Technical schools buy our bench modules to teach sequence programming on controllers that they already own.
They now ask for a pneumatic cartesian storage module: a small automatic store that moves by compressed air in three straight directions.

1. It puts round workpieces into any of nine places in an upright rack and fetches them back. Students load and unload it by hand at one spot.
2. Workpieces are 30 mm across, 20 mm high and up to 0.15 kg. One that arrives 1.5 mm off must still end up centred.
3. Parked, it fits a cupboard space 450 mm long, 360 mm deep and 480 mm high. One person carries it: 10 kg at most.
4. The classroom gives air at 5 to 6 bar through a 6 mm tube, and 24 V DC. It may draw 8 W.
5. Students wire it to any controller with leads that have 2 mm plugs. Every signal must be reachable on its own.
6. Motion must be easy to follow: about 150 mm/s along the rack, about 100 mm/s in the other two directions.
7. Students write wrong programs. A motion driven against the rack at 6 bar must break nothing.
8. When the 24 V is cut, the load must not drop and nothing may stay reaching into the rack. The stop button is on the school's own panel.
9. A hand's push of 100 N at the top of the moving structure must break nothing.
10. We expect to sell 30 a year. Materials and bought parts should stay under €1,900 a module, with any tooling paid back in the first year.

We are an ordinary light-engineering firm. We cut, machine, weld, form and print in house, and we have suppliers for castings, mouldings, forgings, extrusions, coatings, electronics and standard machine components.

**Design reasoning**

**Nine places inside 450 mm**

I start with the rack, because it sets the strokes. With places 70 mm apart, nine in one row span 560 mm between the outer centres, which is too long. Five columns on two levels need 280 mm of travel, plus 47 mm to a hand-loading spot beside the last column. A rodless cylinder is about 110 mm longer than its stroke, so it would be 437 mm long and leave 13 mm for switches and tubes. Three columns on three levels, 66 mm apart, need far less: I take 220 mm of travel and 187 mm of lift.

For those strokes an ordinary rod cylinder loses. With 220 mm of stroke and some 70 mm of ends it is 290 mm long drawn in and 510 mm extended. A slotted rodless cylinder stays 330 mm long, and its carriage is also the guide, so I save a separate rail. One lies on the deck. The second stands on the first one's carriage, backed by a 15 x 40 aluminium mast. A portal over the rack would need a second guided side, and the cost aim speaks against that.

**A fork without jaws**

A gripper would need another actuator, another valve and more strands through both moving cable runs. The lift can do that work. Each place is a pair of fingers with a 24 mm gap, and a 20 mm tongue passes between them. To store, the tongue enters above the fingers, sinks through the gap and withdraws. To fetch, it does the reverse. A guided cylinder with 50 mm of stroke carries it in.

Fingers and tongue have the same round seat, 31 mm at the bottom, 34 mm at the mouth and 2 mm deep. A 30 mm workpiece that arrives 2 mm off still drops in.

**Stopping air in mid-stroke**

Encoders and proportional valves would break the budget. I use a magnetic sensor at each column and level, with 5/3 valves that stop the piston between its ends. I reckon with a sensor window of 6 mm each way and a short run-on.

- Along the rack, the carriage always approaches from the right and stops as the signal rises. With 4 mm of run-on the sensors sit 2 mm left of the piston's stopping points. This valve fills both chambers at centre, so the run-on should repeat.
- The lift stops as the signal drops, 6 + 3 = 9 mm past the level. A longer run-on, up to 15 mm, only gives the tongue more room. Its valve has a closed centre, which holds the load.
- The reach has a 5/2 valve whose spring lets the air draw the fork in when power fails.

Two turned acetal sleeves, 11 and 26 mm long, set the ends of the lift. At the top a workpiece on the tongue passes 2 mm under the rack's beam.

**Far more force than the job needs**

A 16 mm bore gives 201 mm² x 0.5 MPa = 100 N at 5 bar and 120 N at 6. The lift carries about half a kilogram, or 5 N. The surplus comes with a carriage that I also use as the guide, so the stalled lift becomes my main load case. The reach, bore 12 and rod 6, gives 56 N out and 42 N back at 5 bar.

I follow 120 N on the tongue's seat with the fork out:

- The printed tongue, 20 x 8 with bevelled lower edges and without its rib: 120 x 24 / 190 mm³ = 15 MPa.
- The two 5 mm guide rods and the 6 mm piston rod, 90 mm behind the seat: 10,800 N mm x 3 / 125 mm⁴ = 260 MPa. They have to be hardened.
- The plate between the cylinders: 120 N x 109 mm = 13 N m. Two 4 mm dowels 26 mm apart take it with 500 N each, or 40 MPa of shear. Two screws alone would rely on friction.
- A finger loaded at its tip: 120 x 45 = 5.4 N m. A tapered keel underneath, 6 mm deep at the root, brings the stress to about 26 MPa in PA12. The keel's sloping flanks also steer a rising tongue into the gap.

The hand at the mast's top gives 100 x 328 = 33 N m at its foot. The slotted profile has a section modulus of about 1,100 mm³ in that direction, so it sees about 30 MPa.

**Thirty a year, so no moulds**

A module needs nine left and nine right fingers, 540 a year in all. Even a simple mould at, say, €4,000 would add €133 to each of the first year's modules. I have the fingers sintered from PA12 powder, where hook, keel and seat cost nothing extra. The fork is printed solid in PETG.

The frame is sawn stock. Two 160 mm deck extrusions make the base, and 30 x 30 slotted profile makes the rack. The slots let me set the shelf heights with hammer nuts. The travel cylinder lies over the seam between the decks, so two dowels keep them level. The right one sits in a slot that fixes only its height.

The mast foot is milled from 6061. The plate behind the reach cylinder is laser-cut, then countersunk and reamed. Bars and brackets are sawn, then milled or drilled. Cylinders, valve island, throttles, sensors, switches, chains and the socket box are bought.

**Twenty sockets and eighteen leads**

Nine sensors, four end switches, five coils and two supply poles make twenty 2 mm sockets. They sit in the lid of a stock ABS box, and their studs carry the interface board, so no wires run between lid and board. The board has a fuse and a freewheel diode for each coil. Coil headers differ from those for sensors and switches, so a switch's plug can't short an output.

Eight leads and both reach tubes run through the drag chain on the deck. Three leads and one of those tubes go on through the lift's chain, and the other tube runs beside it. Ties at the chain ends take the pull. The two lift tubes hang in free bows.

**Putting it together and getting back in**

Base first, then the rack frame, then the shelves with their fingers already screwed on. The travel cylinder is screwed down from below. Foot and mast go onto its carriage before the lift cylinder, which covers two of the foot's screws. The reach unit is built on its plate and hung on the lift with two screws. Chains, valves, box and leads follow. A loop of slack in the box lets the lid come off with everything connected. Last, the throttles and sensors are set and all nine places tried.

**Check against the brief**

1. Nine places and one loading spot: met, with 140 + 47 = 187 of 220 mm of travel and 132 + 18 = 150 of 187 mm of lift. At the right stop a workpiece passes the post by only 2 mm.
2. Workpiece and centring: met, 2 mm off is caught. Whether the stops repeat well enough from 5 to 6 bar, and with the schools' controllers, is to be tested; each 10 ms of delay adds 1.5 mm.
3. Size parked: met in plan, at 406 x 323 mm. The height, about 435 of 480 mm to the top of the free tube, is to be measured. That tube bows out past the left edge when the mast travels left; how far is to be tested. Mass: about 9 kg estimated, to be weighed.
4. Supply: met. The tee takes 6 mm tube at up to 10 bar. Sensors and switches take 0.17 A, or 4.1 W, and each coil 0.4 W. With three coils that is 5.3 W, and a program that wrongly switches on all five draws 4.1 + 5 x 0.4 = 6.1 W. With 1.3 W coils it would draw 10.6 W, so I buy the valves with low-power coils. The total is to be measured.
5. Separate 2 mm sockets: met.
6. Speeds: set at the exhaust throttles, to be tested.
7. Wrong programs: the figures above keep the stalled lift below short-term strength, about 45 MPa for PETG and sintered PA12 and over 400 MPa for the hardened rods. A long stall may make the fingers creep, which is to be tested. The two carriages each see about 13 N m, which the cylinders' supplier must confirm. Nothing in hardware stops the travel while the fork is in the rack; the program must wait for "fork in". That sideways crash, which puts about 30 N m on the lower carriage at the top level, and a fork driven out against a finger's end are to be tested. Unless the supplier also allows that 30 N m, the board needs an interlock that powers the travel coils only on "fork in". A loaded fork sent out at the lift's top stop clears the beam by 2 mm. With 343 mm posts only the empty tongue would do that; the workpiece stands 18 mm above it and would run 16 mm into the beam, so the posts are 343 + 18 = 361 mm long. At that stop the fork's rib still reaches almost 1 mm below the top of a workpiece stored in the upper row, so a fork sent out there drives its rib onto that workpiece; the rib's lower edge must be raised there by over 1 mm, then tested.
8. Power cut: not shown yet, though the lift locks on its air and the fork draws in. Slow sinking through leakage is to be tested. A workpiece caught in mid-handover may be pulled askew; if it falls in tests at any height, the seats must change. The travel cylinder stays under pressure, so a hand-operated venting shut-off valve must go in before the tee, to be closed only once the fork is in, since the fork needs air to draw in.
9. Hand push: missed until the base can be clamped. The mast holds, at 30 MPa against a yield of about 170 MPa. The lower carriage sees about 34 N m, to be confirmed and tested. Standing loose, the module tips over its feet at roughly 88 N x 145 / 406 = 31 N, so the full load comes only when someone holds the base. It could fall on a student, so the base must be clamped to the bench against 100 N x 406 mm - 88 N x 145 mm = 28 N m, with clamps that come off for the cupboard; the lower carriage then gets its 34 N m at every such push. Where they grip has to be worked out, and the schools must say what edges their benches offer. On the front rail alone, clamps have hardly any arm about the front feet when the push comes forward; at the middle of the base's depth, 28 N m / 145 mm = about 190 N would hold it either way.
10. Cost: not costed; the parts must be priced against €1,900 before release. Sawn stock, printed parts, simple valves and a stock box serve it.

I have yet to put the bench clamps, the raised rib edge and the shut-off valve into the model below. I won't release the module until they are in.

design.py (build123d, millimetres) builds the pieces and their assembly, and ends with product, the parts list, where each made piece names the folder of its shop programs. Its other words: bodies: what moves as one, the first standing still; joins: how the copies of a body hold; joints: a tree, each at 0 in the pose drawn; stops: copies that meet at the end of a range; loops: pins that close a linkage; followers: pushed along until they touch; cables: drawn only; order: each copy with the way it comes from, and how far; show: about six seconds of the product at work; bends: pressed aside as the other moves; in_place: wound, tied or threaded where it sits; carries: the load of its use; yearly: how many are made in a year; spec: the ratings, loads, sizes and flows of such a product; drives: what moves each axis; tools: tool points with their payload. Part 1 of 4:

FILE: design.py
"""Pneumatic cartesian storage trainer: a nine-place rack served by a fork on three air cylinders."""

import cmath
import math
from typing import NamedTuple

from build123d import *


EAST, WEST, BACK, FRONT, UP, DOWN = (1, 0, 0), (-1, 0, 0), (0, 1, 0), (0, -1, 0), (0, 0, 1), (0, 0, -1)
SIDES = (-1, 1)
ON_END = (Align.CENTER, Align.CENTER, Align.MIN)

# Metric coarse threads
PITCH = {2.5: 0.45, 3: 0.5, 4: 0.7, 5: 0.8, 6: 1.0, 8: 1.25}
TAP_DRILL = {3: 2.5, 4: 3.3, 5: 4.2, 8: 6.8}
CLEARANCE = {3: 3.4, 4: 4.5, 5: 5.5, 6: 6.6, 8: 9.0}
COUNTERSINK = {3: 6.72, 4: 8.96, 5: 11.2}  # ISO 10642
CAP_HEAD = {3: (5.5, 3, 2.5), 4: (7, 4, 3), 5: (8.5, 5, 4), 8: (13, 8, 6)}  # ISO 4762: across, high, key
PAN_HEAD = {3: (5.6, 2.4), 3.5: (6.6, 2.9)}
HEX_NUT = {2.5: (5, 2), 3: (5.5, 2.4)}  # ISO 4032: across flats, high
WASHER_D, WASHER_BORE, WASHER_T = 7, 3.2, 0.5  # ISO 7089 M3
DOWEL_D = 4  # ISO 2338
G18_D, G18_PITCH = 9.728, 0.907  # G1/8, ISO 228
DRILL_POINT = 0.3  # length of a 118 degree point, in diameters
EDGE_BREAK = 0.3  # the programs chamfer the open sawn ends of base, shelf bars and mast by this

# Base: two extruded sections side by side
BASE_L, SECTION_W = 400, 160
RAIL, DECK_T, RAIL_R = 30, 3, 1
CAVITY_W, CAVITY_H, CAVITY_R = 23, 14, 1.5
RIB_FIRST, RIB_STEP, RIBS, RIB_DEPTH = 15, 5, 4, 0.5
SIDE_GROOVE_W, SIDE_GROOVE_D = 2.4, 1.8
FOOT_D, FOOT_H, FOOT_X = 10, 3, 160
TIE_XS, TIE_Z, TIE_L, TIE_ACCESS = (-110, 0, 110), 4, 40, 5.5  # M4 through the middle rails' floors, and the key's way through the rear rail
BASE_DOWEL_X, BASE_DOWEL_Z, BASE_DOWEL_L = 165, 26, 16  # they keep the two decks level under the X cylinder
DOWEL_SLOT_D, DOWEL_SLOT_DEPTH, DOWEL_SLOT_PLAY = 32, 9, 0.05  # the right dowel enters a sawn slot, which holds its height and leaves it free along the seam
END_CAP_T = 3
RAIL_PLUG_L, POST_PIN_D, POST_PIN_L = 10, 6.9, 8
BARBS, BARB_T, BARB_H = (0.35, 0.6, 0.85), 0.8, 0.6  # along a plug; 0.3 higher when free, drawn as pressed in
DECK = FOOT_H + RAIL
RAIL_YS = [s * y for s in SIDES for y in (RAIL / 2, SECTION_W - RAIL / 2)]

# Rack frame: 30 x 30 profile with 8 mm slots
PROFILE, PROFILE_R, CORE_D = 30, 2, TAP_DRILL[8]
SLOT_OPEN, SLOT_LIP, SLOT_W, SLOT_FLANK, SLOT_DEPTH, SLOT_FLOOR = 8.2, 2.1, 16.5, 2.6, 9, 8
POST_X, POST_Y, POST_L = 150, 113, 361
BEAM_L = 2 * POST_X - PROFILE
BEAM_Z = DECK + POST_L - PROFILE / 2
BEAM_BORE_D = 14
CORE_TAP = 24
RACK_BACK = POST_Y + PROFILE / 2
GUSSET, GUSSET_W, GUSSET_T, GUSSET_CHEEK, GUSSET_HOLE, GUSSET_COVER_T = 30, 28, 4, 2.5, 17, 2

# Shelves
SHELF_L, SHELF_H, SHELF_T = 2 * POST_X + PROFILE, 30, 6
COLUMN_PITCH, LEVEL_PITCH, FIRST_LEVEL = 70, 66, 162
COLUMNS = [k * COLUMN_PITCH for k in (-1, 0, 1)]
LEVELS = [FIRST_LEVEL + k * LEVEL_PITCH for k in range(3)]
FINGER_L, FINGER_W, FINGER_T, FINGER_OFF = 47, 13, 6, 18.5
FINGER_LIP, FINGER_NOSE_D, FINGER_BLEND, SHOULDER_T, SHOULDER_H = 2, 4, 3.5, 1, 10
KEEL_L, KEEL_W, KEEL_H = 40, 6, 6  # the lift's 120 N on one tip gives 26 MPa, and its flanks steer a rising tongue
NOTCH_R, NOTCH_PLAY = 2.2, 0.25
HOOK_ROOT, HOOK_T, HOOK_KNEE, HOOK_H = 11, 6.5, 15, 24  # a finger's flange behind the bar
HOOK_SCREW_Z, HOOK_TAP, HOOK_DRILL = 19, 4.4, 5.2
SEAT_D, SEAT_MOUTH, SEAT_DEPTH, SEAT_OUT = 31, 34, 2, 25  # centres a workpiece 30 across that arrives 2 off
FINGER_XS = [c + s * FINGER_OFF for c in COLUMNS for s in SIDES]

# Rodless cylinders: local x along the bore, z up from the mounting face
BARREL_L, BARREL_W, BARREL_H, BARREL_BEVEL = 298, 30, 27, 3.5
BORE_D, BORE_Z, SLIT_W = 16, 13, 3
GROOVE_W, GROOVE_D, GROOVE_Z = 5, 4.5, 11.5
CAP_L, CAP_H, PORT_Z = 16, 30, 18
CAP_SCREWS = [(s * y, z) for y, z in ((5, 4), (7.5, 22.5)) for s in SIDES]
CAP_SCREW_L, WIPER_SCREW_L, CAP_FOOT_PITCH = 25, 12, 10
CAP_TOP_ALONG, CAP_TOP_ACROSS = 5, 11  # each cap comes with four M3 on top, 10 x 22
CARRIAGE_L, CARRIAGE_W, CARRIAGE_TOP, SKIRT_Z, WIPER_L = 76, 40, 37, 22, 6
CARRIAGE_STEP, CARRIAGE_ROW = 13, 11
CENTRING_D, CENTRING_DEPTH = 4.02, 4.5  # two dowel holes on the carriage's middle line
YOKE_PIN_D, YOKE_PIN_L, YOKE_PIN_Z, YOKE_PIN_WELL = 4, 38, 32.5, (8, 3)
STRIP_T, STRIP_FROM = 1.5, 7.5
PISTON_L, CUP_L, CUP_AT, CUP_ROOT = 74, 4, 32, 10
YOKE_L, YOKE_W, YOKE_TOP, YOKE_CHEEK, YOKE_CHEEK_TOP = 20, 14, 29.4, 2.5, 35.8
BAND_W, BAND_T, BAND_DIP, BAND_RAMP = 5.4, 1.4, 5, 27
COVER_W, COVER_T, BAND_GRIP = 8, 0.2, 4
BAND_SCREW, BAND_SCREW_Z = (2.5, 10, 4.7), 26  # thread, length, head
MAGNET, BUMPER_SPIGOT = (10, 6, 3), (10, 5)

# X axis
X_MID, AXIS_Y, TRAVEL_X = -25, -6, 84
X_BUMPER = 2
X_HALF = (BARREL_L - PISTON_L) / 2 - X_BUMPER
X_RANGE = (X_MID - X_HALF - TRAVEL_X, X_MID + X_HALF - TRAVEL_X)  # at its right end a workpiece passes the post by 2
X_CAPS = [X_MID + s * (BARREL_L + CAP_L) / 2 for s in SIDES]

# Mast
MAST_FOOT_L, MAST_FOOT_T, MAST_FOOT_R = 76, 8, 2
RECESS_X, RECESS_Y, RECESS_W, RECESS_H = 63, 4, 12, 3  # keeps the foot 2 from the bottom switch's live tab at its lowest setting
MAST_T, MAST_W, MAST_L, MAST_R, MAST_CORES = 15, 40, 328, 3, 13.5
FOOT_Z = DECK + CARRIAGE_TOP
MAST_Z = FOOT_Z + MAST_FOOT_T
MAST_LEFT = TRAVEL_X - MAST_FOOT_L / 2
Y_BASE = MAST_LEFT + MAST_T
ARM, ARM_X, ARM_FROM, ARM_SCREWS = 8, 117, -11, (-14.5, -22)
GUIDE_L, GUIDE_H, GUIDE_T, GUIDE_END, GUIDE_Z = 74, 20, 6, 8, 253
CHAIN_POST_AF, CHAIN_POST_Z = 8, 117
STUD_D, STUD_L, STUD_THREAD, STUD_CHAMFER, STUD_CLEAR = 4, 13.5, 7, 0.5, 8  # it passes the mast's core, and grips behind it
TIE_MOUNT, TIE_MOUNT_Z = (12, 24, 1.2), 374

# Y axis
Y_MID = MAST_Z + CAP_L + BARREL_L / 2
LIFT_Z = 259
Y_SLEEVES = (11, 26)  # they take the place of the cylinder's own bumpers; at the top a workpiece on the tongue passes 2 under the beam
SLEEVE_FIT, SLEEVE_BORE, SLEEVE_CHAMFER = 0.09, 7, 0.5
Y_RANGE = tuple(Y_MID + s * ((BARREL_L - PISTON_L) / 2 - sleeve) - LIFT_Z for s, sleeve in zip(SIDES, Y_SLEEVES))
Y_CAPS = [Y_MID + s * (BARREL_L + CAP_L) / 2 for s in SIDES]
LIFT_FACE = Y_BASE + CARRIAGE_TOP

# V3 microswitches and their angle brackets
SWITCH_L, SWITCH_H, SWITCH_T, SWITCH_HX, SWITCH_HY = 27.8, 15.9, 10.3, 22.2, 10.3
PLUNGER_X, PLUNGER_FREE, PLUNGER_TRAVEL = -9, 10.75, 2.2
RIVET_D, RIVETS = 2, [(s * 3, s * 5) for s in SIDES]
TAB_L, TAB_W, TAB_T, TAB_ROOT = 8, 4.8, 0.5, 5
BOOT_FROM, BOOT_TO, BOOT_W, BOOT_T = SWITCH_L / 2 + 1, SWITCH_L / 2 + 12, 6.4, 2.8  # insulated receptacles on the wired tabs
BOOT_PINCH = 0.03  # a receptacle's rolled edges spring onto each face of its tab
ANGLE_LONG, ANGLE_SHORT, ANGLE_T, ANGLE_FOOT_T = 34, 15, 3, 2
SWITCH_SET = 1  # a slot sets each bracket this far up or down
PLUNGER_PRESSED = PLUNGER_FREE - PLUNGER_TRAVEL + SWITCH_SET
ANGLE_X, ANGLE_Y = Y_BASE + CAP_H, AXIS_Y - 1
LOW_BRACKET_Z, LOW_BRACKET_L, TOP_BRACKET_L = MAST_Z + 1, 19, 37
DOG_L = 6
LOW_SWITCH = (109, LIFT_Z + Y_RANGE[0] - CARRIAGE_L / 2 - DOG_L - PLUNGER_PRESSED)
WIPER_TOP = LIFT_Z + Y_RANGE[1] + CARRIAGE_L / 2
TOP_SWITCH = (106, WIPER_TOP + PLUNGER_PRESSED)
TOP_BRACKET_Z, WIPER_NOTCH = WIPER_TOP + SWITCH_SET, (9, 2)  # the notch stays 2 above the wiper at the lowest setting

# Z axis: a guided cylinder, local y along the rod from the rear face
Z_PLATE_T, Z_PLATE_R, Z_PLATE_LUG, DOG_W = 4, 2, 6, 10
Z_PLATE_OVER = 2  # past each cap of the cylinder: it leaves a rim round the countersinks, and ends short of the moving front plate
Z_DOWEL_L = 8  # two dowels clock the plate, and take the stalled lift's 13 N m with 40 MPa of shear
Z_BODY, Z_BODY_R, Z_CAP_L, Z_BARREL_L = 30, 7, 8, 50
Z_BORE, Z_ROD, Z_PISTON_L, Z_END_WALL, Z_STROKE = 12, 6, 8, 4, 50
Z_PISTON_RINGS, Z_RING_L, Z_RING_ROOT, Z_CORD, Z_SEAL_Y = (1, 4.6), 2.4, 9, 1.8, 4.8  # seals and magnet
Z_TIES, Z_NUT_D, Z_NUT_L, Z_BUSH_L, Z_HEAD_T = 8, 8, 4, 3, 6
Z_TUBE_D, Z_GUIDE_D, Z_GUIDE_L, Z_GUIDE_PLAY = 7, 5, 72, 0.06  # with the fork out, the stalled lift bends the three hardened rods with 260 MPa
Z_LENGTH = 2 * Z_CAP_L + Z_BARREL_L
Z_CAPS = (Z_CAP_L / 2, Z_LENGTH - Z_CAP_L / 2)
FORK_X, Z_REAR, Z_DROP = LIFT_FACE + Z_PLATE_T + Z_BODY / 2, -56, 10
FORK_Y, FORK_Z = Z_REAR + Z_LENGTH + Z_BUSH_L + Z_HEAD_T, LIFT_Z - Z_DROP

# Fork and its sensor: local y from the cylinder's front plate, z from the rod
TOWER_W, TOWER_T, TOWER_LOW, TOWER_TOP, TOWER_BEVEL = 25, 10, -8, 53, 3
TONGUE_W, TONGUE_L, TONGUE_T, TONGUE_TOP = 20, 54, 8, 25
FORK_RIB_W, FORK_RIB_L, EYE_PLAY = 8, 46, 0.2
TONGUE_BLEND = 10
TONGUE_LEAD = 2.5  # its lower edges steer it between the fingers as it sinks
FORK_SEAT_Y = RACK_BACK - SEAT_OUT - Z_STROKE - FORK_Y
FORK_SCREW_X, FORK_CLAMP, FORK_BORE_D = 8, 7, 6
EYE_W, EYE_L, EYE_H, EYE_Y, EYE_Z, EYE_SCREW = 12, 17, 28, -2, 26, (6, 48)

# Stops in mid-stroke. A magnetic sensor answers over a window, and the carriage runs on after its valve has centred.
# X always comes from the right and stops as the signal rises; its valve fills both chambers, so the run-on is the same at each column.
# Y always stops as the signal drops, past the level, so a longer run-on only adds to the tongue's room; the rack allows 15 of it.
SENSOR_WINDOW, X_RUN_ON, Y_RUN_ON = 6, 4, 3
LIFT_OFF = SENSOR_WINDOW + Y_RUN_ON
REED_L, REED_EYE = 25, 6.5  # its element lies this far ahead of its middle

# Drag chains: local x from pivot to pivot, z toward the inside of the bend
LINK, LINK_W, LINK_H, LINK_ROOM, LINK_PLATE, LINK_GAP = 20, 16.5, 15, (10, 11), 1.5, 0.2
LINK_PIN, LINK_BAR, LINK_HEEL, LINK_TAIL, LINK_SOLE, LINK_BEND = 5, (8, 15), 3.5, 7, 0.8, 55
STRAIN_L, STRAIN_W, STRAIN_HEAD, STRAIN_TIE = 4, 4, (1.5, 8), 2.5  # a tongue on each end link takes a tie
LOW_HEAD, LOW_SCREW_L = (9, 1.5), 6
X_CHAIN_Y, X_CHAIN_X, X_LINKS, X_CHAIN_R, X_END_TILT = -54, -10, 13, 27, 20
Y_CHAIN_X, Y_LINKS, Y_CHAIN_R, Y_END_TILT = 57, 15, 35, 25
Y_CHAIN_Y = Z_REAR - Z_NUT_L - LINK_W / 2
ARM_L = ARM_FROM - X_CHAIN_Y - LINK_W / 2
CHAIN_POST_L = AXIS_Y - MAST_W / 2 - Y_CHAIN_Y - LINK_W / 2

# Valve island: local origin on the deck under the middle valve
ISLAND_X, ISLAND_Y = 118, -110.5
VALVE_PITCH, VALVE_W, VALVE_L, VALVE_H = 10.5, 10, 44, 18
MANIFOLD_W, MANIFOLD_H, END_PLATE_T, BOSS_T, FLANGE_H, ISLAND_SCREW = 50, 37, 8, 3, 6, (24, 25)
SUPPLY_Z, EXHAUST_X, EXHAUST_Z, WORK_Z = 15, 13.5, 21, (30, 8)
GALLERY_D, DUCT_D, DUCT_STEP, DUCT_OFF = 7, 2, 6, 1.3
SPOOL_D, SPOOL_WAIST, SPOOL_L, SPOOL_LAND, SPOOL_SHIFT, SPOOL_Z = 4, 2.4, 38, 3, 3, 7
CLOSED_CENTRE, PRESSURE_CENTRE = (DUCT_STEP, SPOOL_LAND), (7.5, 2)  # place and width of a spool's two inner lands
CARTRIDGE_D, CARTRIDGE_L = 7.5, 9  # push-in cartridges in the six working ports
VALVE_SCREW, PILOT_SCREW_Z, VALVE_SEAMS, VALVE_COVER_T, SEAM = (15.5, 3.3), 3.5, (12.5, 17), 2, 0.3
PILOT_L, PILOT_H, COIL_L, COIL_H, COIL_Z, PLUG_H = 12, 33, 16, 12, 18, 5
PORT_FACE = 1.5 * VALVE_PITCH + END_PLATE_T + BOSS_T

# Fittings and tubes
TUBE_D, SUPPLY_D, LEAD_D, COIL_LEAD_D = 4, 6, 2.4, 3.2
BANJO_D, BANJO_H, BANJO_Z, BANJO_REACH, THROTTLE_H, COLLAR_T = 9.5, 11.5, 7, 17, 19, 2
FITTING_D, FITTING_REACH, ELBOW_OUT = 12, 19, 13.5
PLUG_OUT, PLUG_HEAD = 12, (8.5, 3)
SLEEVE_L, SLEEVE_T, SPIGOT_D, TUBE_PLAY, PLUG_IN = 4, 1, 7.5, 0.1, 11
TEE_X, TEE_Y, TEE_LUG, TEE_LUG_H = 23, -142, (7.5, -7), 11
STANDOFF_M = 3  # both threads, major diameter
STANDOFF_PITCH = 0.5  # thread pitch
STANDOFF_L = 15  # length of the hexagon, the height that it gives
STANDOFF_STUD = 6  # stud length
STANDOFF_AF = 5.5  # width across flats
STANDOFF_DEPTH = 6  # female thread depth
STRAP_W = 2.5  # strap width
STRAP_T = 1  # strap thickness
STRAP_HEAD_L = 5  # head length, along the strap
STRAP_HEAD_W = 4.7  # width over all, across the head or its screw eye
STRAP_HEAD_H = 3.6  # head height, outward from the bundle
COIL_BUNDLE, COIL_TIE, COIL_TIE_TURN = 9, (52, -143), -11
X_BUNDLE, Y_BUNDLE, LOOP_BUNDLE = 13.5, 10, 6
BOX_BUNDLE, SLACK_X, SLACK_R = 19, -43, 12
SADDLE_X, SADDLE_L, SADDLE_W, SADDLE_T, SADDLE_SCREW = 38, 14, 6, 2, -7  # it holds the tie round all leads to the box's floor
TEE_Z = DECK + STANDOFF_L + TEE_LUG_H / 2

# Socket box: a moulded stock box, which its supplier drills
BOX_X, BOX_Y = -109, -120
BOX_L, BOX_W, BOX_H, BOX_R, BOX_WALL, BOX_FLOOR, BOX_DRAFT = 120, 80, 48.5, 7, 2, 2.5, 1
LID_H, LID_R, LID_T, LID_EDGE_R, SKIRT_OUT, SKIRT_DOWN, LID_PLAY = 11.5, 6, 2.5, 1.5, 3, 5.5, 0.6
LID_SCREWS = [(sx * 54.5, sy * 35) for sx in SIDES for sy in SIDES]
LID_WELL = (7.4, 3)
PILLAR_D, LID_PILOT_D, LID_SCREW_L = 9, 2.8, 19
BOX_SCREWS = [(sx * 40, sy * 22.5) for sx in SIDES for sy in SIDES]
GROMMET_HOLE, GROMMET_BORE, GROMMET_D, GROMMET_LIP, GROMMET_Z = 25, 19, 31, 2, 23
SOCKET_D, SOCKET_H = 10, 2.5  # for 2 mm plugs
SOCKET_M, SOCKET_PITCH, SOCKET_NECK, SOCKET_HOLE, SOCKET_NUT = 6, 0.75, 8, 6.2, (8, 2)
SOCKET_POST, SOCKET_STUD, SOCKET_STUD_L = 5, 2.5, 5
POWER_SOCKETS = [(-41, -12), (-41, 15)]
INPUT_SOCKETS = [(36 - 8 * k, 19.5 if k % 2 else 9) for k in range(9)]
SWITCH_SOCKETS = [(-8 - 6.75 * k, -15 if k % 2 else -5.5) for k in range(4)]
OUTPUT_SOCKETS = [(36 - 6.75 * k, -15 if k % 2 else -5.5) for k in range(5)]
SIGNAL_SOCKETS = INPUT_SOCKETS + SWITCH_SOCKETS + OUTPUT_SOCKETS
LID_Z = DECK + BOX_H
BOARD_L, BOARD_W, BOARD_T, BOARD_R, BOARD_DROP, BOARD_HOLE = 100, 66, 1.6, 2, 13, 3.1
SENSOR_HEADERS = [(42.75 - 9.5 * k, 28) for k in range(9)]
SWITCH_HEADERS = [(-8 - 8 * k, -28) for k in range(4)]
COIL_HEADERS = [(38 - 9 * k, -28.5) for k in range(5)]  # JST XH, where the others are JST PH, so that a switch's plug can't short an output
BOARD_Z = LID_Z + LID_H - BOARD_DROP


class Bore(NamedTuple):
    """A drilled hole from its mouth: depth at full diameter, thread and its depth, countersink, and whether it is reamed."""
    at: tuple
    along: tuple
    d: float
    depth: float
    tap: float = 0
    tap_depth: float = 0
    sink: float = 0
    ream: bool = False


def plain(at, along, size, wall):
    return Bore(at, along, CLEARANCE[size], wall + 0.5)


def sunk(at, along, size, wall):
    return Bore(at, along, CLEARANCE[size], wall + 0.5, sink=COUNTERSINK[size])


def tapped(at, along, size, depth):
    return Bore(at, along, TAP_DRILL[size], depth + 2 * PITCH[size], size, depth)


def tapped_through(at, along, size, wall):
    return tapped(at, along, size, wall + 2 * PITCH[size])


def dowelled(at, along, depth):
    return Bore(at, along, DOWEL_D, depth + 1, ream=True)


def facing(at, way, x_dir=None):
    """The place at a point whose z axis points that way."""
    return Plane(origin=at, x_dir=x_dir, z_dir=way).location


def rod(at, along, d, length, mode=Mode.ADD):
    with Locations(facing(at, along)):
        Cylinder(d / 2, length, align=ON_END, mode=mode)


def block(xs, ys, zs, mode=Mode.ADD):
    with Locations(tuple(sum(ends) / 2 for ends in (xs, ys, zs))):
        Box(*(abs(b - a) for a, b in (xs, ys, zs)), mode=mode)


def hexagon(at, along, flats, length, mode=Mode.ADD, turn=0):
    with BuildSketch(Plane(facing(at, along)), mode=Mode.PRIVATE) as outline:
        RegularPolygon(flats / 2, 6, major_radius=False, rotation=turn)
    extrude(outline.sketch, length, dir=along, mode=mode)


def drill(holes):
    for hole in holes:
        with Locations(facing(hole.at, hole.along)):
            Cylinder(hole.d / 2, hole.depth, align=ON_END, mode=Mode.SUBTRACT)
            if hole.tap:
                Cylinder(hole.tap / 2, hole.tap_depth, align=ON_END, mode=Mode.SUBTRACT)
            if hole.sink:
                Cone(hole.sink / 2, 0, hole.sink / 2, align=ON_END, mode=Mode.SUBTRACT)
            with Locations((0, 0, hole.depth)):
                Cone(hole.d / 2, 0, DRILL_POINT * hole.d, align=ON_END, mode=Mode.SUBTRACT)


def mirrored(half):
    """A closed outline from its right half."""
    return half + [(-x, y) for x, y in reversed(half)]


# ---------------------------------------------------------------- base and rack

def base_outline():
    edge, top = SECTION_W / 2, RAIL
    with BuildSketch() as outline:
        Polygon(*mirrored([(edge - RAIL, top - DECK_T), (edge - RAIL, 0), (edge, 0), (edge, top)]), align=None)
        fillet(outline.vertices(), RAIL_R)
    return outline.sketch


def base_section():
    edge, top, outline = SECTION_W / 2, RAIL, base_outline()
    with BuildSketch() as section:
        add(outline)
        with Locations(*[(s * (edge - RAIL / 2), RAIL / 2) for s in SIDES]):
            RectangleRounded(CAVITY_W, CAVITY_H, CAVITY_R, mode=Mode.SUBTRACT)
        with Locations(*[(s * edge, RAIL / 2) for s in SIDES]):
            Rectangle(2 * SIDE_GROOVE_D, SIDE_GROOVE_W, mode=Mode.SUBTRACT)
        with Locations(*[(s * (edge - RIB_FIRST - k * RIB_STEP), top) for s in SIDES for k in range(RIBS)]):
            RegularPolygon(RIB_DEPTH, 4, mode=Mode.SUBTRACT)
    return section.sketch


def deck_tap(x, y, side, size):
    """A thread in the deck or a rail's top, of the front (-1) or rear (1) section."""
    y -= side * SECTION_W / 2
    return tapped_through((x, y, RAIL), DOWN, size, (RAIL - CAVITY_H) / 2 if abs(y) > SECTION_W / 2 - RAIL else DECK_T)


ISLAND_SCREWS = [(ISLAND_X + s * ISLAND_SCREW[0], ISLAND_Y - s * ISLAND_SCREW[1]) for s in SIDES]
STANDOFFS = [(TEE_X + s * TEE_LUG[0], TEE_Y + TEE_LUG[1]) for s in SIDES]
BOX_FIXINGS = [*BOX_SCREWS, (SADDLE_X + SADDLE_SCREW, 0)]
X_SCREWS = [(x, AXIS_Y - k * CAP_FOOT_PITCH) for x in X_CAPS for k in (0, 1)]
BASE_FRONT_HOLES = [
    *[tapped((x, SECTION_W / 2, TIE_Z), FRONT, 4, TIE_L - RAIL + 2) for x in TIE_XS],
    *[dowelled((s * BASE_DOWEL_X, SECTION_W / 2, BASE_DOWEL_Z), FRONT, BASE_DOWEL_L / 2) for s in SIDES],
    *[sunk((x, y + SECTION_W / 2, 0), UP, 4, RAIL) for x, y in X_SCREWS],
    *[deck_tap(BOX_X + x, BOX_Y + y, -1, 3) for x, y in BOX_FIXINGS],
    *[deck_tap(x, y, -1, 3) for x, y in (*ISLAND_SCREWS, *STANDOFFS, (X_CHAIN_X, X_CHAIN_Y))]]
BASE_REAR_HOLES = [
    *[plain((x, -SECTION_W / 2, TIE_Z), BACK, 4, RAIL) for x in TIE_XS],
    *[Bore((x, SECTION_W / 2, TIE_Z), FRONT, TIE_ACCESS, RAIL + 0.5) for x in TIE_XS],
    dowelled((-BASE_DOWEL_X, -SECTION_W / 2, BASE_DOWEL_Z), BACK, BASE_DOWEL_L / 2),
    *[plain((s * POST_X, POST_Y - SECTION_W / 2, RAIL), DOWN, 8, DECK_T) for s in SIDES],
    *[deck_tap(s * POST_X, RACK_BACK + GUSSET_HOLE, 1, 5) for s in SIDES]]


def drilled_base(holes):
    with BuildPart() as base:
        extrude(Plane.YZ * base_section(), BASE_L / 2, both=True)
        drill(holes)
    return base.part


def make_base_front():
    return drilled_base(BASE_FRONT_HOLES)


def make_base_rear():
    with BuildPart() as base:
        add(drilled_base(BASE_REAR_HOLES))
        with Locations((BASE_DOWEL_X, DOWEL_SLOT_DEPTH - (SECTION_W + DOWEL_SLOT_D) / 2, BASE_DOWEL_Z)):
            Cylinder(DOWEL_SLOT_D / 2, DOWEL_D + DOWEL_SLOT_PLAY, mode=Mode.SUBTRACT)
    return base.part


def t_slot(face):
    """The outline of an 8 mm slot that opens toward +y in a face that far from the middle."""
    under = face - SLOT_LIP
    return mirrored([(SLOT_FLOOR / 2, face - SLOT_DEPTH), (SLOT_W / 2, under - SLOT_FLANK), (SLOT_W / 2, under), (SLOT_OPEN / 2, under), (SLOT_OPEN / 2, face)])


def profile_section():
    with BuildSketch() as section:
        RectangleRounded(PROFILE, PROFILE, PROFILE_R)
        with PolarLocations(0, 4):
            Polygon(*t_slot(PROFILE / 2), align=None, mode=Mode.SUBTRACT)
        Circle(CORE_D / 2, mode=Mode.SUBTRACT)
    return section.sketch


POST_HOLES = [tapped((0, 0, 0), UP, 8, CORE_TAP)]
POST_BOLT_Z = POST_L - PROFILE / 2


def make_post():
    with BuildPart() as post:
        extrude(profile_section(), POST_L)
        drill(POST_HOLES)
        rod((PROFILE / 2, 0, POST_BOLT_Z), WEST, CLEARANCE[8], PROFILE, Mode.SUBTRACT)
        rod((PROFILE / 2, 0, POST_BOLT_Z), WEST, BEAM_BORE_D, SLOT_DEPTH, Mode.SUBTRACT)
    return post.part


BEAM_HOLES = [tapped((s * BEAM_L / 2, 0, 0), (-s, 0, 0), 8, CORE_TAP) for s in SIDES]


def make_beam():
    with BuildPart() as beam:
        extrude(Plane.YZ * profile_section(), BEAM_L / 2, both=True)
        drill(BEAM_HOLES)
    return beam.part


def cap_plate(size):
    with BuildPart(mode=Mode.PRIVATE) as plate:
        with BuildSketch():
            RectangleRounded(size, size, PROFILE_R)
        extrude(amount=END_CAP_T)
        fillet(plate.edges().group_by(Axis.Z)[-1], END_CAP_T / 2)
    return plate.part


def make_rail_cap():
    with BuildPart() as cap:
        add(cap_plate(RAIL - 0.4))
        with BuildSketch(*[Plane.XY.offset(-k * RAIL_PLUG_L) for k in BARBS]):
            RectangleRounded(CAVITY_W, CAVITY_H, CAVITY_R)
        extrude(amount=BARB_T)
        with BuildSketch():
            RectangleRounded(CAVITY_W - 2 * BARB_H, CAVITY_H - 2 * BARB_H, CAVITY_R - BARB_H)
        extrude(amount=-RAIL_PLUG_L)
        with BuildSketch():
            Rectangle(CAVITY_W - 2 * BARB_H - END_CAP_T, CAVITY_H - 2 * BARB_H - END_CAP_T)
        extrude(amount=-RAIL_PLUG_L, mode=Mode.SUBTRACT)
        chamfer(cap.faces().sort_by(Axis.Z)[0].outer_wire().edges(), BARB_H)
    return cap.part


def make_post_cap():
    with BuildPart() as cap:
        add(cap_plate(PROFILE))
        rod((0, 0, 0), DOWN, POST_PIN_D - 2 * BARB_H, POST_PIN_L)
        chamfer(cap.edges().group_by(Axis.Z)[0], BARB_H)
        for k in BARBS:
            rod((0, 0, -k * POST_PIN_L), UP, POST_PIN_D, BARB_T)
    return cap.part


def make_gusset():
    with BuildPart() as gusset:
        with BuildSketch(Plane.YZ):
            Polygon((0, 0), (GUSSET, 0), (GUSSET, GUSSET_T), (GUSSET_T, GUSSET), (0, GUSSET), align=None)
        extrude(amount=GUSSET_W / 2, both=True)
        inside = GUSSET_W / 2 - GUSSET_CHEEK
        block((-inside, inside), (GUSSET_T, GUSSET), (GUSSET_T, GUSSET), Mode.SUBTRACT)
        rod((0, GUSSET_HOLE, 0), UP, CLEARANCE[5], GUSSET_T, Mode.SUBTRACT)
        rod((0, 0, GUSSET_HOLE), BACK, CLEARANCE[5], GUSSET_T, Mode.SUBTRACT)
    return gusset.part


def make_gusset_cover():
    slope, inside = (GUSSET - GUSSET_T) / math.sqrt(2), GUSSET_W / 2 - GUSSET_CHEEK
    with BuildPart() as cover:
        block((-GUSSET_W / 2, GUSSET_W / 2), (-slope, slope), (0, GUSSET_COVER_T))
        for s in SIDES:
            block((s * inside, s * (inside - 1.2)), (-slope / 2, slope / 2), (-5, 0))
    return cover.part


SHELF_BOLTS = [(s * POST_X, SHELF_H / 2) for s in SIDES]


def make_shelf_bar():
    with BuildPart() as bar:
        block((-SHELF_L / 2, SHELF_L / 2), (0, SHELF_T), (0, SHELF_H))
        with BuildSketch(Plane.XZ):
            with Locations(*[(x, 0) for x in FINGER_XS]):
                RectangleRounded(FINGER_W + 2 * NOTCH_PLAY, 2 * FINGER_T, NOTCH_R)
        extrude(amount=-SHELF_T, mode=Mode.SUBTRACT)
        for x in FINGER_XS:
            rod((x, SHELF_T, HOOK_SCREW_Z), FRONT, TAP_DRILL[3], HOOK_DRILL, Mode.SUBTRACT)
            rod((x, SHELF_T, HOOK_SCREW_Z), FRONT, 3, HOOK_TAP, Mode.SUBTRACT)
        drill([plain((x, 0, z), BACK, 5, SHELF_T) for x, z in SHELF_BOLTS])
    return bar.part


def seat(x, y, top):
    with Locations((x, y, top - SEAT_DEPTH)):
        Cone(SEAT_D / 2, SEAT_MOUTH / 2, SEAT_DEPTH, align=ON_END, mode=Mode.SUBTRACT)


def finger(side):
    """One of a pair, hooked into the bar's notch from below. Shoulder and flange take a load's moment on the bar's two faces,
    and its share of the seat faces the other finger."""
    shoulder, root, back = -NOTCH_PLAY - SHOULDER_T, SHELF_T + HOOK_ROOT, SHELF_T + HOOK_T
    with BuildPart() as piece:
        with BuildSketch(Plane.YZ) as outline:
            Polygon((-FINGER_L, 0), (-KEEL_L, 0), (0, -KEEL_H), (root, -KEEL_H), (root, FINGER_T), (back, HOOK_KNEE), (back, HOOK_H), (SHELF_T, HOOK_H), (SHELF_T, 0),
                    (-NOTCH_PLAY, 0), (-NOTCH_PLAY, SHOULDER_H), (shoulder, SHOULDER_H), (shoulder, FINGER_T), (-FINGER_L, FINGER_T), align=None)
            fillet(outline.vertices().sort_by_distance((shoulder, FINGER_T, 0))[0], FINGER_BLEND)
            with Locations((-FINGER_L, FINGER_LIP + 0.8)):
                RegularPolygon(0.8, 4, mode=Mode.SUBTRACT)
        extrude(amount=FINGER_W / 2, both=True)
        with BuildSketch(Plane.XZ.offset(NOTCH_PLAY)) as tenon:
            Rectangle(FINGER_W, FINGER_T, align=(Align.CENTER, Align.MIN))
            fillet(tenon.vertices().group_by(Axis.Y)[-1], NOTCH_R)
        extrude(amount=-NOTCH_PLAY - SHELF_T)
        with BuildSketch(Plane.XZ):
            Rectangle(FINGER_W, KEEL_H, align=(Align.CENTER, Align.MAX))
            Polygon(*mirrored([(KEEL_W / 2, -KEEL_H), (FINGER_W / 2, 0)]), align=None, mode=Mode.SUBTRACT)
        extrude(amount=FINGER_L, both=True, mode=Mode.SUBTRACT)
        rod((0, -FINGER_L + 0.8, 0), UP, FINGER_NOSE_D, FINGER_LIP)
        seat(-side * FINGER_OFF, -SEAT_OUT, FINGER_T)
        rod((0, SHELF_T, HOOK_SCREW_Z), BACK, CLEARANCE[3], HOOK_T, Mode.SUBTRACT)
    return piece.part


def make_finger_left():
    return finger(-1)


def make_finger_right():
    return finger(1)


# ---------------------------------------------------------------- mast, Z plate and fork

FOOT_BOLTS = [(MAST_FOOT_L / 2 + k * CARRIAGE_STEP, s * CARRIAGE_ROW) for k in SIDES for s in SIDES]
FOOT_MAST_BOLTS = [(MAST_T / 2, s * MAST_CORES) for s in SIDES]
FOOT_ARM_BOLTS = [(ARM_X - MAST_LEFT, y - AXIS_Y) for y in ARM_SCREWS]


def make_mast_foot():
    with BuildPart() as foot:
        with BuildSketch():
            RectangleRounded(MAST_FOOT_L, MAST_W, MAST_FOOT_R, align=(Align.MIN, Align.CENTER))
        extrude(amount=MAST_FOOT_T)
        with BuildSketch(Plane.XY.offset(MAST_FOOT_T)):
            SlotCenterPoint((MAST_FOOT_L, RECESS_Y), (RECESS_X, RECESS_Y), RECESS_W)
        extrude(amount=-RECESS_H, mode=Mode.SUBTRACT)
        drill([sunk((x, y, MAST_FOOT_T), DOWN, 4, MAST_FOOT_T) for x, y in FOOT_BOLTS])
        drill([sunk((x, y, 0), UP, 5, MAST_FOOT_T) for x, y in FOOT_MAST_BOLTS])
        drill([sunk((x, y, 0), UP, 3, MAST_FOOT_T) for x, y in FOOT_ARM_BOLTS])
    return foot.part


def mast_section():
    with BuildSketch() as section:
        Rectangle(MAST_T, MAST_W)
        fillet(section.vertices().group_by(Axis.X)[0], MAST_R)
        Polygon(*t_slot(MAST_T / 2), rotation=90, align=None, mode=Mode.SUBTRACT)
        with Locations(*[(0, s * MAST_CORES) for s in SIDES]):
            Circle(TAP_DRILL[5] / 2, mode=Mode.SUBTRACT)
    return section.sketch


STUD_MOUTH = (Y_CHAIN_X - MAST_LEFT - MAST_T / 2, -MAST_W / 2, CHAIN_POST_Z - MAST_Z)
MAST_HOLES = [
    *[tapped((0, s * MAST_CORES, 0), UP, 5, 20) for s in SIDES],
    *[plain((MAST_T / 2, 0, z - MAST_Z), WEST, 4, MAST_T - SLOT_DEPTH) for z in Y_CAPS],
    Bore(STUD_MOUTH, BACK, CLEARANCE[STUD_D], STUD_CLEAR), tapped(STUD_MOUTH, BACK, STUD_D, STUD_L + 1.1)]


def make_mast_profile():
    with BuildPart() as mast:
        extrude(mast_section(), MAST_L)
        drill(MAST_HOLES)
    return mast.part


def switch_holes(middle, way):
    """The two holes of a switch that stands with its plunger up (1) or down (-1)."""
    return [(middle[0] + s * SWITCH_HX / 2, middle[1] + way * s * SWITCH_HY / 2) for s in SIDES]


BRACKET_SCREWS = [(AXIS_Y - CAP_TOP_ACROSS, z - s * CAP_TOP_ALONG) for s, z in zip(SIDES, Y_CAPS)]


def bracket_cuts(top, switch, way, screw):
    """The middle of the slot in the short leg, and the switch's threads in the long one."""
    return (ANGLE_Y - screw[0], top - screw[1]), [tapped_through((x - ANGLE_X, 0, top - z), BACK, 3, ANGLE_T) for x, z in switch_holes(switch, way)]


LOW_BRACKET = (LOW_BRACKET_L, *bracket_cuts(LOW_BRACKET_Z + LOW_BRACKET_L, LOW_SWITCH, 1, BRACKET_SCREWS[0]))
TOP_BRACKET = (TOP_BRACKET_L, *bracket_cuts(TOP_BRACKET_Z + TOP_BRACKET_L, TOP_SWITCH, -1, BRACKET_SCREWS[1]), WIPER_NOTCH)


def switch_bracket(length, slot, holes, notch=None):
    with BuildPart() as bracket:
        with BuildSketch():
            Rectangle(ANGLE_LONG, ANGLE_T, align=Align.MIN)
            Rectangle(ANGLE_FOOT_T, ANGLE_SHORT, align=Align.MIN)
        extrude(amount=length)
        with BuildSketch(Plane.YZ):
            with Locations(slot):
                SlotCenterToCenter(2 * SWITCH_SET, CLEARANCE[3], rotation=90)
        extrude(amount=ANGLE_FOOT_T, mode=Mode.SUBTRACT)
        if notch:
            block((0, notch[0]), (0, ANGLE_SHORT), (length - notch[1], length), Mode.SUBTRACT)
        drill(holes)
    return bracket.part


def make_low_bracket():
    return switch_bracket(*LOW_BRACKET)


def make_top_bracket():
    return switch_bracket(*TOP_BRACKET)


ARM_HOLES = [*[tapped((0, y - ARM_FROM, -ARM / 2), UP, 3, 5) for y in ARM_SCREWS], tapped((0, -ARM_L, 0), BACK, 3, 7)]


def make_chain_arm():
    with BuildPart() as arm:
        block((-ARM / 2, ARM / 2), (-ARM_L, 0), (-ARM / 2, ARM / 2))
        drill(ARM_HOLES)
    return arm.part


CHAIN_POST_HOLE = tapped((0, 0, CHAIN_POST_L), DOWN, 3, 7)


def make_chain_post():
    with BuildPart() as post:
        hexagon((0, 0, 0), UP, CHAIN_POST_AF, CHAIN_POST_L)
        rod((0, 0, 0), DOWN, STUD_D, STUD_L)
        chamfer(post.edges().group_by(Axis.Z)[0], STUD_CHAMFER)
        drill([CHAIN_POST_HOLE])
    return post.part


GUIDE_HOLES = [plain((0, 0, 0), WEST, 5, GUIDE_T)]


def make_chain_guide():
    with BuildPart() as guide:
        block((-GUIDE_T, 0), (GUIDE_END - GUIDE_L, GUIDE_END), (-GUIDE_H / 2, GUIDE_H / 2))
        drill(GUIDE_HOLES)
    return guide.part


def z_plate_outline():
    """Corners, anticlockwise from the carriage's middle: a strip behind the cylinder, a lug above, the switch dog below."""
    rear, front = Z_REAR - AXIS_Y - Z_PLATE_OVER, Z_REAR - AXIS_Y + Z_LENGTH + Z_PLATE_OVER
    side, lug = CARRIAGE_W / 2, CARRIAGE_STEP + Z_PLATE_LUG
    low, high, dog = -Z_DROP - Z_BODY / 2, -Z_DROP + Z_BODY / 2, -CARRIAGE_L / 2 - DOG_L
    return [(rear, low), (0, low), (0, dog), (DOG_W, dog), (DOG_W, low), (front, low), (front, lug), (-side, lug), (-side, high), (rear, high)]


Z_PLATE_BOLTS = [(s * CARRIAGE_ROW, CARRIAGE_STEP) for s in SIDES]
Z_PLATE_HOLES = [*[sunk((Z_REAR - AXIS_Y + y, -Z_DROP, 0), UP, 4, Z_PLATE_T) for y in Z_CAPS], *[dowelled((0, s * CARRIAGE_STEP, 0), UP, Z_PLATE_T) for s in SIDES]]


def make_z_plate():
    with BuildPart() as plate:
        with BuildSketch() as outline:
            Polygon(*z_plate_outline(), align=None)
            fillet(outline.vertices(), Z_PLATE_R)
            with Locations(*Z_PLATE_BOLTS):
                Circle(CLEARANCE[4] / 2, mode=Mode.SUBTRACT)
        extrude(amount=Z_PLATE_T)
        drill(Z_PLATE_HOLES)
    return plate.part


def make_fork():
    under = TONGUE_TOP - TONGUE_T
    with BuildPart() as fork:
        with BuildSketch(Plane.YZ):
            Polygon((0, TOWER_LOW), (TOWER_T, TOWER_LOW), (TOWER_T, TOWER_TOP), (TOWER_BEVEL, TOWER_TOP), (0, TOWER_TOP - TOWER_BEVEL), align=None)
        extrude(amount=TOWER_W / 2, both=True)
        with BuildSketch(Plane.XZ.offset(-TOWER_T)):
            Polygon(*mirrored([(TONGUE_W / 2 - TONGUE_LEAD, under), (TONGUE_W / 2, under + TONGUE_LEAD), (TONGUE_W / 2, TONGUE_TOP)]), align=None)
        extrude(amount=TONGUE_L - TOWER_T, dir=BACK)
        with BuildSketch(Plane.YZ):
            with Locations((TOWER_T + TONGUE_BLEND, under - TONGUE_BLEND)):
                Rectangle(TONGUE_BLEND, TONGUE_BLEND, align=(Align.MAX, Align.MIN))
                Circle(TONGUE_BLEND, mode=Mode.SUBTRACT)
        extrude(amount=TONGUE_W / 2 - TONGUE_LEAD, both=True)
        with BuildSketch(Plane.YZ):
            Polygon((TOWER_T, TOWER_LOW), (FORK_RIB_L, under), (TOWER_T, under), align=None)
        extrude(amount=FORK_RIB_W / 2, both=True)
        seat(0, FORK_SEAT_Y, TONGUE_TOP)
        block((-EYE_W / 2 - EYE_PLAY, EYE_W / 2 + EYE_PLAY), (0, TOWER_T), (EYE_Z, TOWER_TOP), Mode.SUBTRACT)
        rod((-TOWER_W / 2, *EYE_SCREW), EAST, CLEARANCE[3], TOWER_W, Mode.SUBTRACT)
        for s in SIDES:
            rod((s * FORK_SCREW_X, 0, 0), BACK, CLEARANCE[3], TOWER_T, Mode.SUBTRACT)
            rod((s * FORK_SCREW_X, FORK_CLAMP, 0), BACK, FORK_BORE_D, TOWER_T, Mode.SUBTRACT)
    return fork.part


def make_stop_sleeve(length):
    """Its spigot is pressed into the end cap, and the air passes through its bore."""
    spigot, spigot_l = BUMPER_SPIGOT
    with BuildPart() as sleeve:
        rod((0, 0, 0), DOWN, spigot + SLEEVE_FIT, spigot_l - SLEEVE_CHAMFER)
        chamfer(sleeve.edges().group_by(Axis.Z)[0], SLEEVE_CHAMFER)
        rod((0, 0, 0), UP, BORE_D - 1, length)
        rod((0, 0, length), DOWN, SLEEVE_BORE, length + spigot_l, Mode.SUBTRACT)
    return sleeve.part


def make_y_bumper_bottom():
    return make_stop_sleeve(Y_SLEEVES[0])


def make_y_bumper_top():
    return make_stop_sleeve(Y_SLEEVES[1])


# ---------------------------------------------------------------- socket box

GROMMET_PLACE = Pos(BOX_L / 2, 0, BOX_H) * Rot(0, 90 + BOX_DRAFT, 0) * Pos(BOX_H - GROMMET_Z, 0, 0)


def make_box():
    with BuildPart() as box:
        with BuildSketch(Plane.XY.offset(BOX_H)):
            RectangleRounded(BOX_L, BOX_W, BOX_R)
        extrude(amount=-BOX_H, taper=BOX_DRAFT)
        fillet(box.edges().group_by(Axis.Z)[0], LID_EDGE_R)
        with BuildSketch(Plane.XY.offset(BOX_H)):
            RectangleRounded(BOX_L - 2 * BOX_WALL, BOX_W - 2 * BOX_WALL, BOX_R - BOX_WALL)
        extrude(amount=BOX_FLOOR - BOX_H, taper=BOX_DRAFT, mode=Mode.SUBTRACT)
        for x, y in LID_SCREWS:
            rod((x, y, BOX_H), DOWN, PILLAR_D - BOX_WALL, BOX_H - BOX_FLOOR)
            rod((x, y, BOX_H), DOWN, LID_PILOT_D, LID_SCREW_L - 5, Mode.SUBTRACT)
        for x, y in BOX_FIXINGS:
            rod((x, y, 0), UP, CLEARANCE[3], BOX_FLOOR, Mode.SUBTRACT)
        with Locations(GROMMET_PLACE):
            Cylinder(GROMMET_HOLE / 2, 4 * BOX_WALL, mode=Mode.SUBTRACT)
    return box.part


SOCKETS = POWER_SOCKETS + SIGNAL_SOCKETS


def make_lid():
    """The box's rim bears on z = 0."""
    with BuildPart() as lid:
        with BuildSketch(Plane.XY.offset(-SKIRT_DOWN)):
            RectangleRounded(BOX_L + 2 * SKIRT_OUT, BOX_W + 2 * SKIRT_OUT, BOX_R + SKIRT_OUT)
        extrude(amount=SKIRT_DOWN + LID_T, taper=BOX_DRAFT)
        fillet(lid.edges().group_by(Axis.Z)[-1], LID_EDGE_R)
        with BuildSketch():
            RectangleRounded(BOX_L, BOX_W, LID_R)
        extrude(amount=LID_H, taper=BOX_DRAFT)
        fillet(lid.edges().group_by(Axis.Z)[-1], LID_EDGE_R / 2)
        with BuildSketch():
            RectangleRounded(BOX_L + 2 * LID_PLAY, BOX_W + 2 * LID_PLAY, BOX_R + LID_PLAY)
        extrude(amount=-SKIRT_DOWN, mode=Mode.SUBTRACT)
        with BuildSketch():
            RectangleRounded(BOX_L - 2 * LID_T, BOX_W - 2 * LID_T, LID_R - LID_T)
            with Locations(*LID_SCREWS):
                Circle(PILLAR_D / 2 + 0.5, mode=Mode.SUBTRACT)
        extrude(amount=LID_H - LID_T, mode=Mode.SUBTRACT)
        for x, y in LID_SCREWS:
            rod((x, y, LID_H), DOWN, CLEARANCE[4], LID_H, Mode.SUBTRACT)
            rod((x, y, LID_H), DOWN, *LID_WELL, Mode.SUBTRACT)
        with BuildSketch(Plane.XY.offset(LID_H)):
            with Locations(*SOCKETS):
                Circle(SOCKET_HOLE / 2)
        extrude(amount=-LID_T, mode=Mode.SUBTRACT)
    return lid.part


def make_interface_board():
    """It hangs on the sockets' studs with its parts downward, so its y runs against the lid's."""
    with BuildPart() as board:
        with BuildSketch():
            RectangleRounded(BOARD_L, BOARD_W, BOARD_R)
            with Locations(*[(x, -y) for x, y in SOCKETS]):
                Circle(BOARD_HOLE / 2, mode=Mode.SUBTRACT)
        extrude(amount=BOARD_T)
    return board.part


def make_socket():
    """A nut on its neck clamps it to the lid; one on its stud clamps the board's pad to its post."""
    with BuildPart() as socket:
        Cylinder(SOCKET_D / 2, SOCKET_H, align=ON_END)
        fillet(socket.edges().group_by(Axis.Z)[-1], 0.8)
        rod((0, 0, 0), DOWN, SOCKET_M, SOCKET_NECK)
        rod((0, 0, 0), DOWN, SOCKET_POST, BOARD_DROP)
        rod((0, 0, -BOARD_DROP), DOWN, SOCKET_STUD, SOCKET_STUD_L)
        chamfer(socket.edges().group_by(Axis.Z)[0], 0.5)
        rod((0, 0, SOCKET_H), DOWN, 5, 1, Mode.SUBTRACT)
        rod((0, 0, SOCKET_H), DOWN, 2, 11, Mode.SUBTRACT)
    return socket.part


def make_socket_nut():
    with BuildPart() as nut:
        hexagon((0, 0, 0), UP, *SOCKET_NUT)
        rod((0, 0, 0), UP, SOCKET_M, SOCKET_NUT[1], Mode.SUBTRACT)
    return nut.part


SADDLE_AXIS = SADDLE_T + STRAP_T + BOX_BUNDLE / 2

def make_tie_saddle():
    """The strap passes under its bridge, at x = 0."""
    left, bridge = SADDLE_SCREW - SADDLE_W / 2, SADDLE_SCREW - SADDLE_W / 2 + SADDLE_L
    with BuildPart() as saddle:
        block((left, bridge), (-SADDLE_W / 2, SADDLE_W / 2), (0, SADDLE_T))
        block((-bridge, bridge), (-SADDLE_W / 2, SADDLE_W / 2), (0, 2 * SADDLE_T + STRAP_T))
        block((-STRAP_W / 2 - 0.25, STRAP_W / 2 + 0.25), (-SADDLE_W / 2, SADDLE_W / 2), (SADDLE_T, SADDLE_T + 1.5 * STRAP_T), Mode.SUBTRACT)
        rod((SADDLE_SCREW, 0, 0), UP, CLEARANCE[3], SADDLE_T, Mode.SUBTRACT)
    return saddle.part


def make_grommet():
    with BuildPart() as grommet:
        with Locations((0, 0, GROMMET_LIP / 2), (0, 0, -BOX_WALL - GROMMET_LIP / 2)):
            Cylinder(GROMMET_D / 2, GROMMET_LIP)
        fillet(grommet.edges(), 0.4 * GROMMET_LIP)
        rod((0, 0, 0), DOWN, GROMMET_HOLE, BOX_WALL)
        rod((0, 0, GROMMET_LIP), DOWN, GROMMET_BORE, BOX_WALL + 2 * GROMMET_LIP, Mode.SUBTRACT)
    return grommet.part


# ---------------------------------------------------------------- rodless cylinders (bought)

BAND_Z = BORE_Z + BORE_D / 2


def screwed(at, along, size, depth):
    """A thread in a bought piece, plain at its major diameter."""
    return Bore(at, along, size, depth, size, depth)


BARREL_THREADS = [screwed((s * BARREL_L / 2, y, z), (-s, 0, 0), 3, CAP_SCREW_L - CAP_L + 1) for s in SIDES for y, z in CAP_SCREWS]


def make_barrel():
    side, low, high = BARREL_W / 2, GROOVE_Z - GROOVE_W / 2, GROOVE_Z + GROOVE_W / 2
    with BuildPart() as barrel:
        with BuildSketch(Plane.YZ):
            Polygon(*mirrored([(side - 1, 0), (side, 1), (side, low), (side - GROOVE_D, low), (side - GROOVE_D, high), (side, high),
                               (side, BARREL_H - BARREL_BEVEL), (side - BARREL_BEVEL, BARREL_H)]), align=None)
            with Locations(*[(s * y, z) for y, z in ((side, 4), (side, 18), (side, 21), (9, BARREL_H)) for s in SIDES]):
                Rectangle(1.5, 1.5, mode=Mode.SUBTRACT)
            with Locations((0, BORE_Z)):
                Circle(BORE_D / 2, mode=Mode.SUBTRACT)
            Polygon(*mirrored([(BAND_W / 2, BAND_Z - 1), (BAND_W / 2, BAND_Z), (SLIT_W / 2, BAND_Z + BAND_T), (SLIT_W / 2, BARREL_H)]), align=None, mode=Mode.SUBTRACT)
        extrude(amount=BARREL_L / 2, both=True)
        drill(BARREL_THREADS)
    return barrel.part


def cap_threads(side):
    """The air port on that side, the bands' screw at the end, four threads on top, three for fixing below."""
    size, length, head = BAND_SCREW
    return [tapped((CAP_L / 2, side * BARREL_W / 2, PORT_Z), (0, -side, 0), 5, 4.5),
            screwed((CAP_L, 0, BAND_SCREW_Z), WEST, size, length + 0.5)._replace(sink=head),
            *[screwed((CAP_L / 2 + k * CAP_TOP_ALONG, s * CAP_TOP_ACROSS, CAP_H), DOWN, 3, 7) for k in SIDES for s in SIDES],
            *[tapped((CAP_L / 2, k * CAP_FOOT_PITCH, 0), UP, 4, 7) for k in (-1, 0, 1)]]


def make_end_cap(side):
    """The barrel bears on x = 0."""
    port, bore = Vector(CAP_L / 2, side * (BARREL_W / 2 - 5), PORT_Z), Vector(CAP_L / 2, 0, BORE_Z)
    with BuildPart() as cap:
        block((0, CAP_L), (-BARREL_W / 2, BARREL_W / 2), (0, CAP_H))
        fillet(cap.edges().filter_by(Axis.X), 1)
        drill(cap_threads(side))
        rod((0, 0, BORE_Z), EAST, *BUMPER_SPIGOT, Mode.SUBTRACT)
        rod((0, 0, BORE_Z), EAST, 4, CAP_L / 2 + 2, Mode.SUBTRACT)
        rod(port, bore - port, 2.5, (bore - port).length, Mode.SUBTRACT)
        block((0, BAND_GRIP), (-BAND_W / 2, BAND_W / 2), (BAND_Z, BAND_Z + BAND_T), Mode.SUBTRACT)
        block((0, BAND_GRIP), (-COVER_W / 2, COVER_W / 2), (BARREL_H, BARREL_H + COVER_T), Mode.SUBTRACT)
        drill([Bore((CAP_L, y, z), WEST, 3, CAP_L, sink=5.6) for y, z in CAP_SCREWS])
    return cap.part


def make_bumper():
    with BuildPart() as bumper:
        rod((0, 0, 0), UP, BORE_D - 1, X_BUMPER)
        rod((0, 0, 0), DOWN, *BUMPER_SPIGOT)
        rod((0, 0, X_BUMPER), DOWN, SLEEVE_BORE, X_BUMPER + BUMPER_SPIGOT[1], Mode.SUBTRACT)
    return bumper.part


def make_inner_band(piston_at):
    """It seals the slot from inside, and dips under the yoke."""
    end = BARREL_L / 2 + BAND_GRIP
    rows = [(-end, 0), (piston_at - BAND_RAMP, 0), (piston_at - YOKE_L / 2 - 1, BAND_DIP), (piston_at + YOKE_L / 2 + 1, BAND_DIP), (piston_at + BAND_RAMP, 0), (end, 0)]
    with BuildPart() as band:
        for x, dip in rows:
            with BuildSketch(Plane.YZ.offset(x)):
                Polygon(*mirrored([(BAND_W / 2, BAND_Z - dip), (SLIT_W / 2, BAND_Z + BAND_T - dip)]), align=None)
        loft(ruled=True)
    return band.part


def make_cover_band(piston_at):
    """It keeps dust out of the slot, and passes over the yoke."""
    end, over = BARREL_L / 2 + BAND_GRIP, YOKE_TOP + COVER_T
    under = [(-end, BARREL_H), (piston_at - BAND_RAMP, BARREL_H), (piston_at - YOKE_L / 2 - 1, over), (piston_at + YOKE_L / 2 + 1, over), (piston_at + BAND_RAMP, BARREL_H), (end, BARREL_H)]
    with BuildPart() as band:
        with BuildSketch(Plane.XZ):
            Polygon(*under, *[(x, z + COVER_T) for x, z in reversed(under)], align=None)
        extrude(amount=COVER_W / 2, both=True)
    return band.part


def make_piston():
    """Its yoke rises through the slot; two cheeks, one each side of the cover band, take the carriage's cross pin."""
    trough, neck = BAND_W / 2 + 0.4, SLIT_W / 2 - 0.2
    with BuildPart() as piston:
        rod((-PISTON_L / 2, 0, BORE_Z), EAST, BORE_D - 0.2, PISTON_L)
        chamfer(piston.edges().filter_by(GeomType.CIRCLE), 0.5)
        with BuildSketch(*[Plane.YZ.offset(s * CUP_AT) for s in SIDES]):
            with Locations((0, BORE_Z)):
                Circle(BORE_D / 2)
                Circle(CUP_ROOT / 2, mode=Mode.SUBTRACT)
        extrude(amount=CUP_L / 2, both=True, mode=Mode.SUBTRACT)
        for s in SIDES:
            block((s * YOKE_L / 2, s * BAND_RAMP), (-trough, trough), (BAND_Z - BAND_DIP - 0.4, BAND_Z), Mode.SUBTRACT)
        block((-YOKE_L / 2, YOKE_L / 2), (-trough, trough), (BAND_Z - BAND_DIP - 0.4, BAND_Z - BAND_DIP + BAND_T + 0.4), Mode.SUBTRACT)
        block((-YOKE_L / 2, YOKE_L / 2), (-neck, neck), (BAND_Z - 1, YOKE_TOP))
        block((-YOKE_L / 2, YOKE_L / 2), (-YOKE_W / 2, YOKE_W / 2), (BARREL_H + 0.4, YOKE_TOP))
        for s in SIDES:
            block((-YOKE_L / 2, YOKE_L / 2), (s * (YOKE_W / 2 - YOKE_CHEEK), s * YOKE_W / 2), (YOKE_TOP, YOKE_CHEEK_TOP))
        rod((0, -YOKE_W / 2, YOKE_PIN_Z), BACK, YOKE_PIN_D, YOKE_W, Mode.SUBTRACT)
        with Locations((0, 0, BORE_Z - BORE_D / 2)):
            Box(*MAGNET[:2], MAGNET[2] + 1, align=ON_END, mode=Mode.SUBTRACT)
    return piston.part


def make_piston_cup():
    """Its lips open toward +z."""
    root, rim, half = CUP_ROOT / 2, BORE_D / 2, CUP_L / 2
    with BuildPart() as cup:
        with BuildSketch(Plane.XZ):
            Polygon((root, -half), (rim - 0.4, -half), (rim, half - 0.5), (rim, half), (rim - 0.8, half), ((root + rim) / 2, -0.5), (root + 0.8, half), (root, half), align=None)
        revolve(axis=Axis.Z)
    return cup.part


def make_piston_magnet():
    with BuildPart() as magnet:
        Box(*MAGNET, align=ON_END)
    return magnet.part


def strip_line(off):
    """The barrel's shoulder, that far out."""
    side, slant = BARREL_W / 2 + off, off * math.tan(math.radians(22.5))
    return [(side, SKIRT_Z), (side, BARREL_H - BARREL_BEVEL + slant), (BARREL_W / 2 - BARREL_BEVEL + slant, BARREL_H + off), (STRIP_FROM, BARREL_H + off)]


def carriage_section(off):
    with BuildSketch() as section:
        Polygon(*mirrored([*reversed(strip_line(off)), (CARRIAGE_W / 2, SKIRT_Z), (CARRIAGE_W / 2, CARRIAGE_TOP - 0.6), (CARRIAGE_W / 2 - 0.6, CARRIAGE_TOP)]), align=None)
    return section.sketch


WIPER_SCREWS = [(s * (CARRIAGE_W / 2 - 4), CARRIAGE_TOP - 5.5) for s in SIDES]
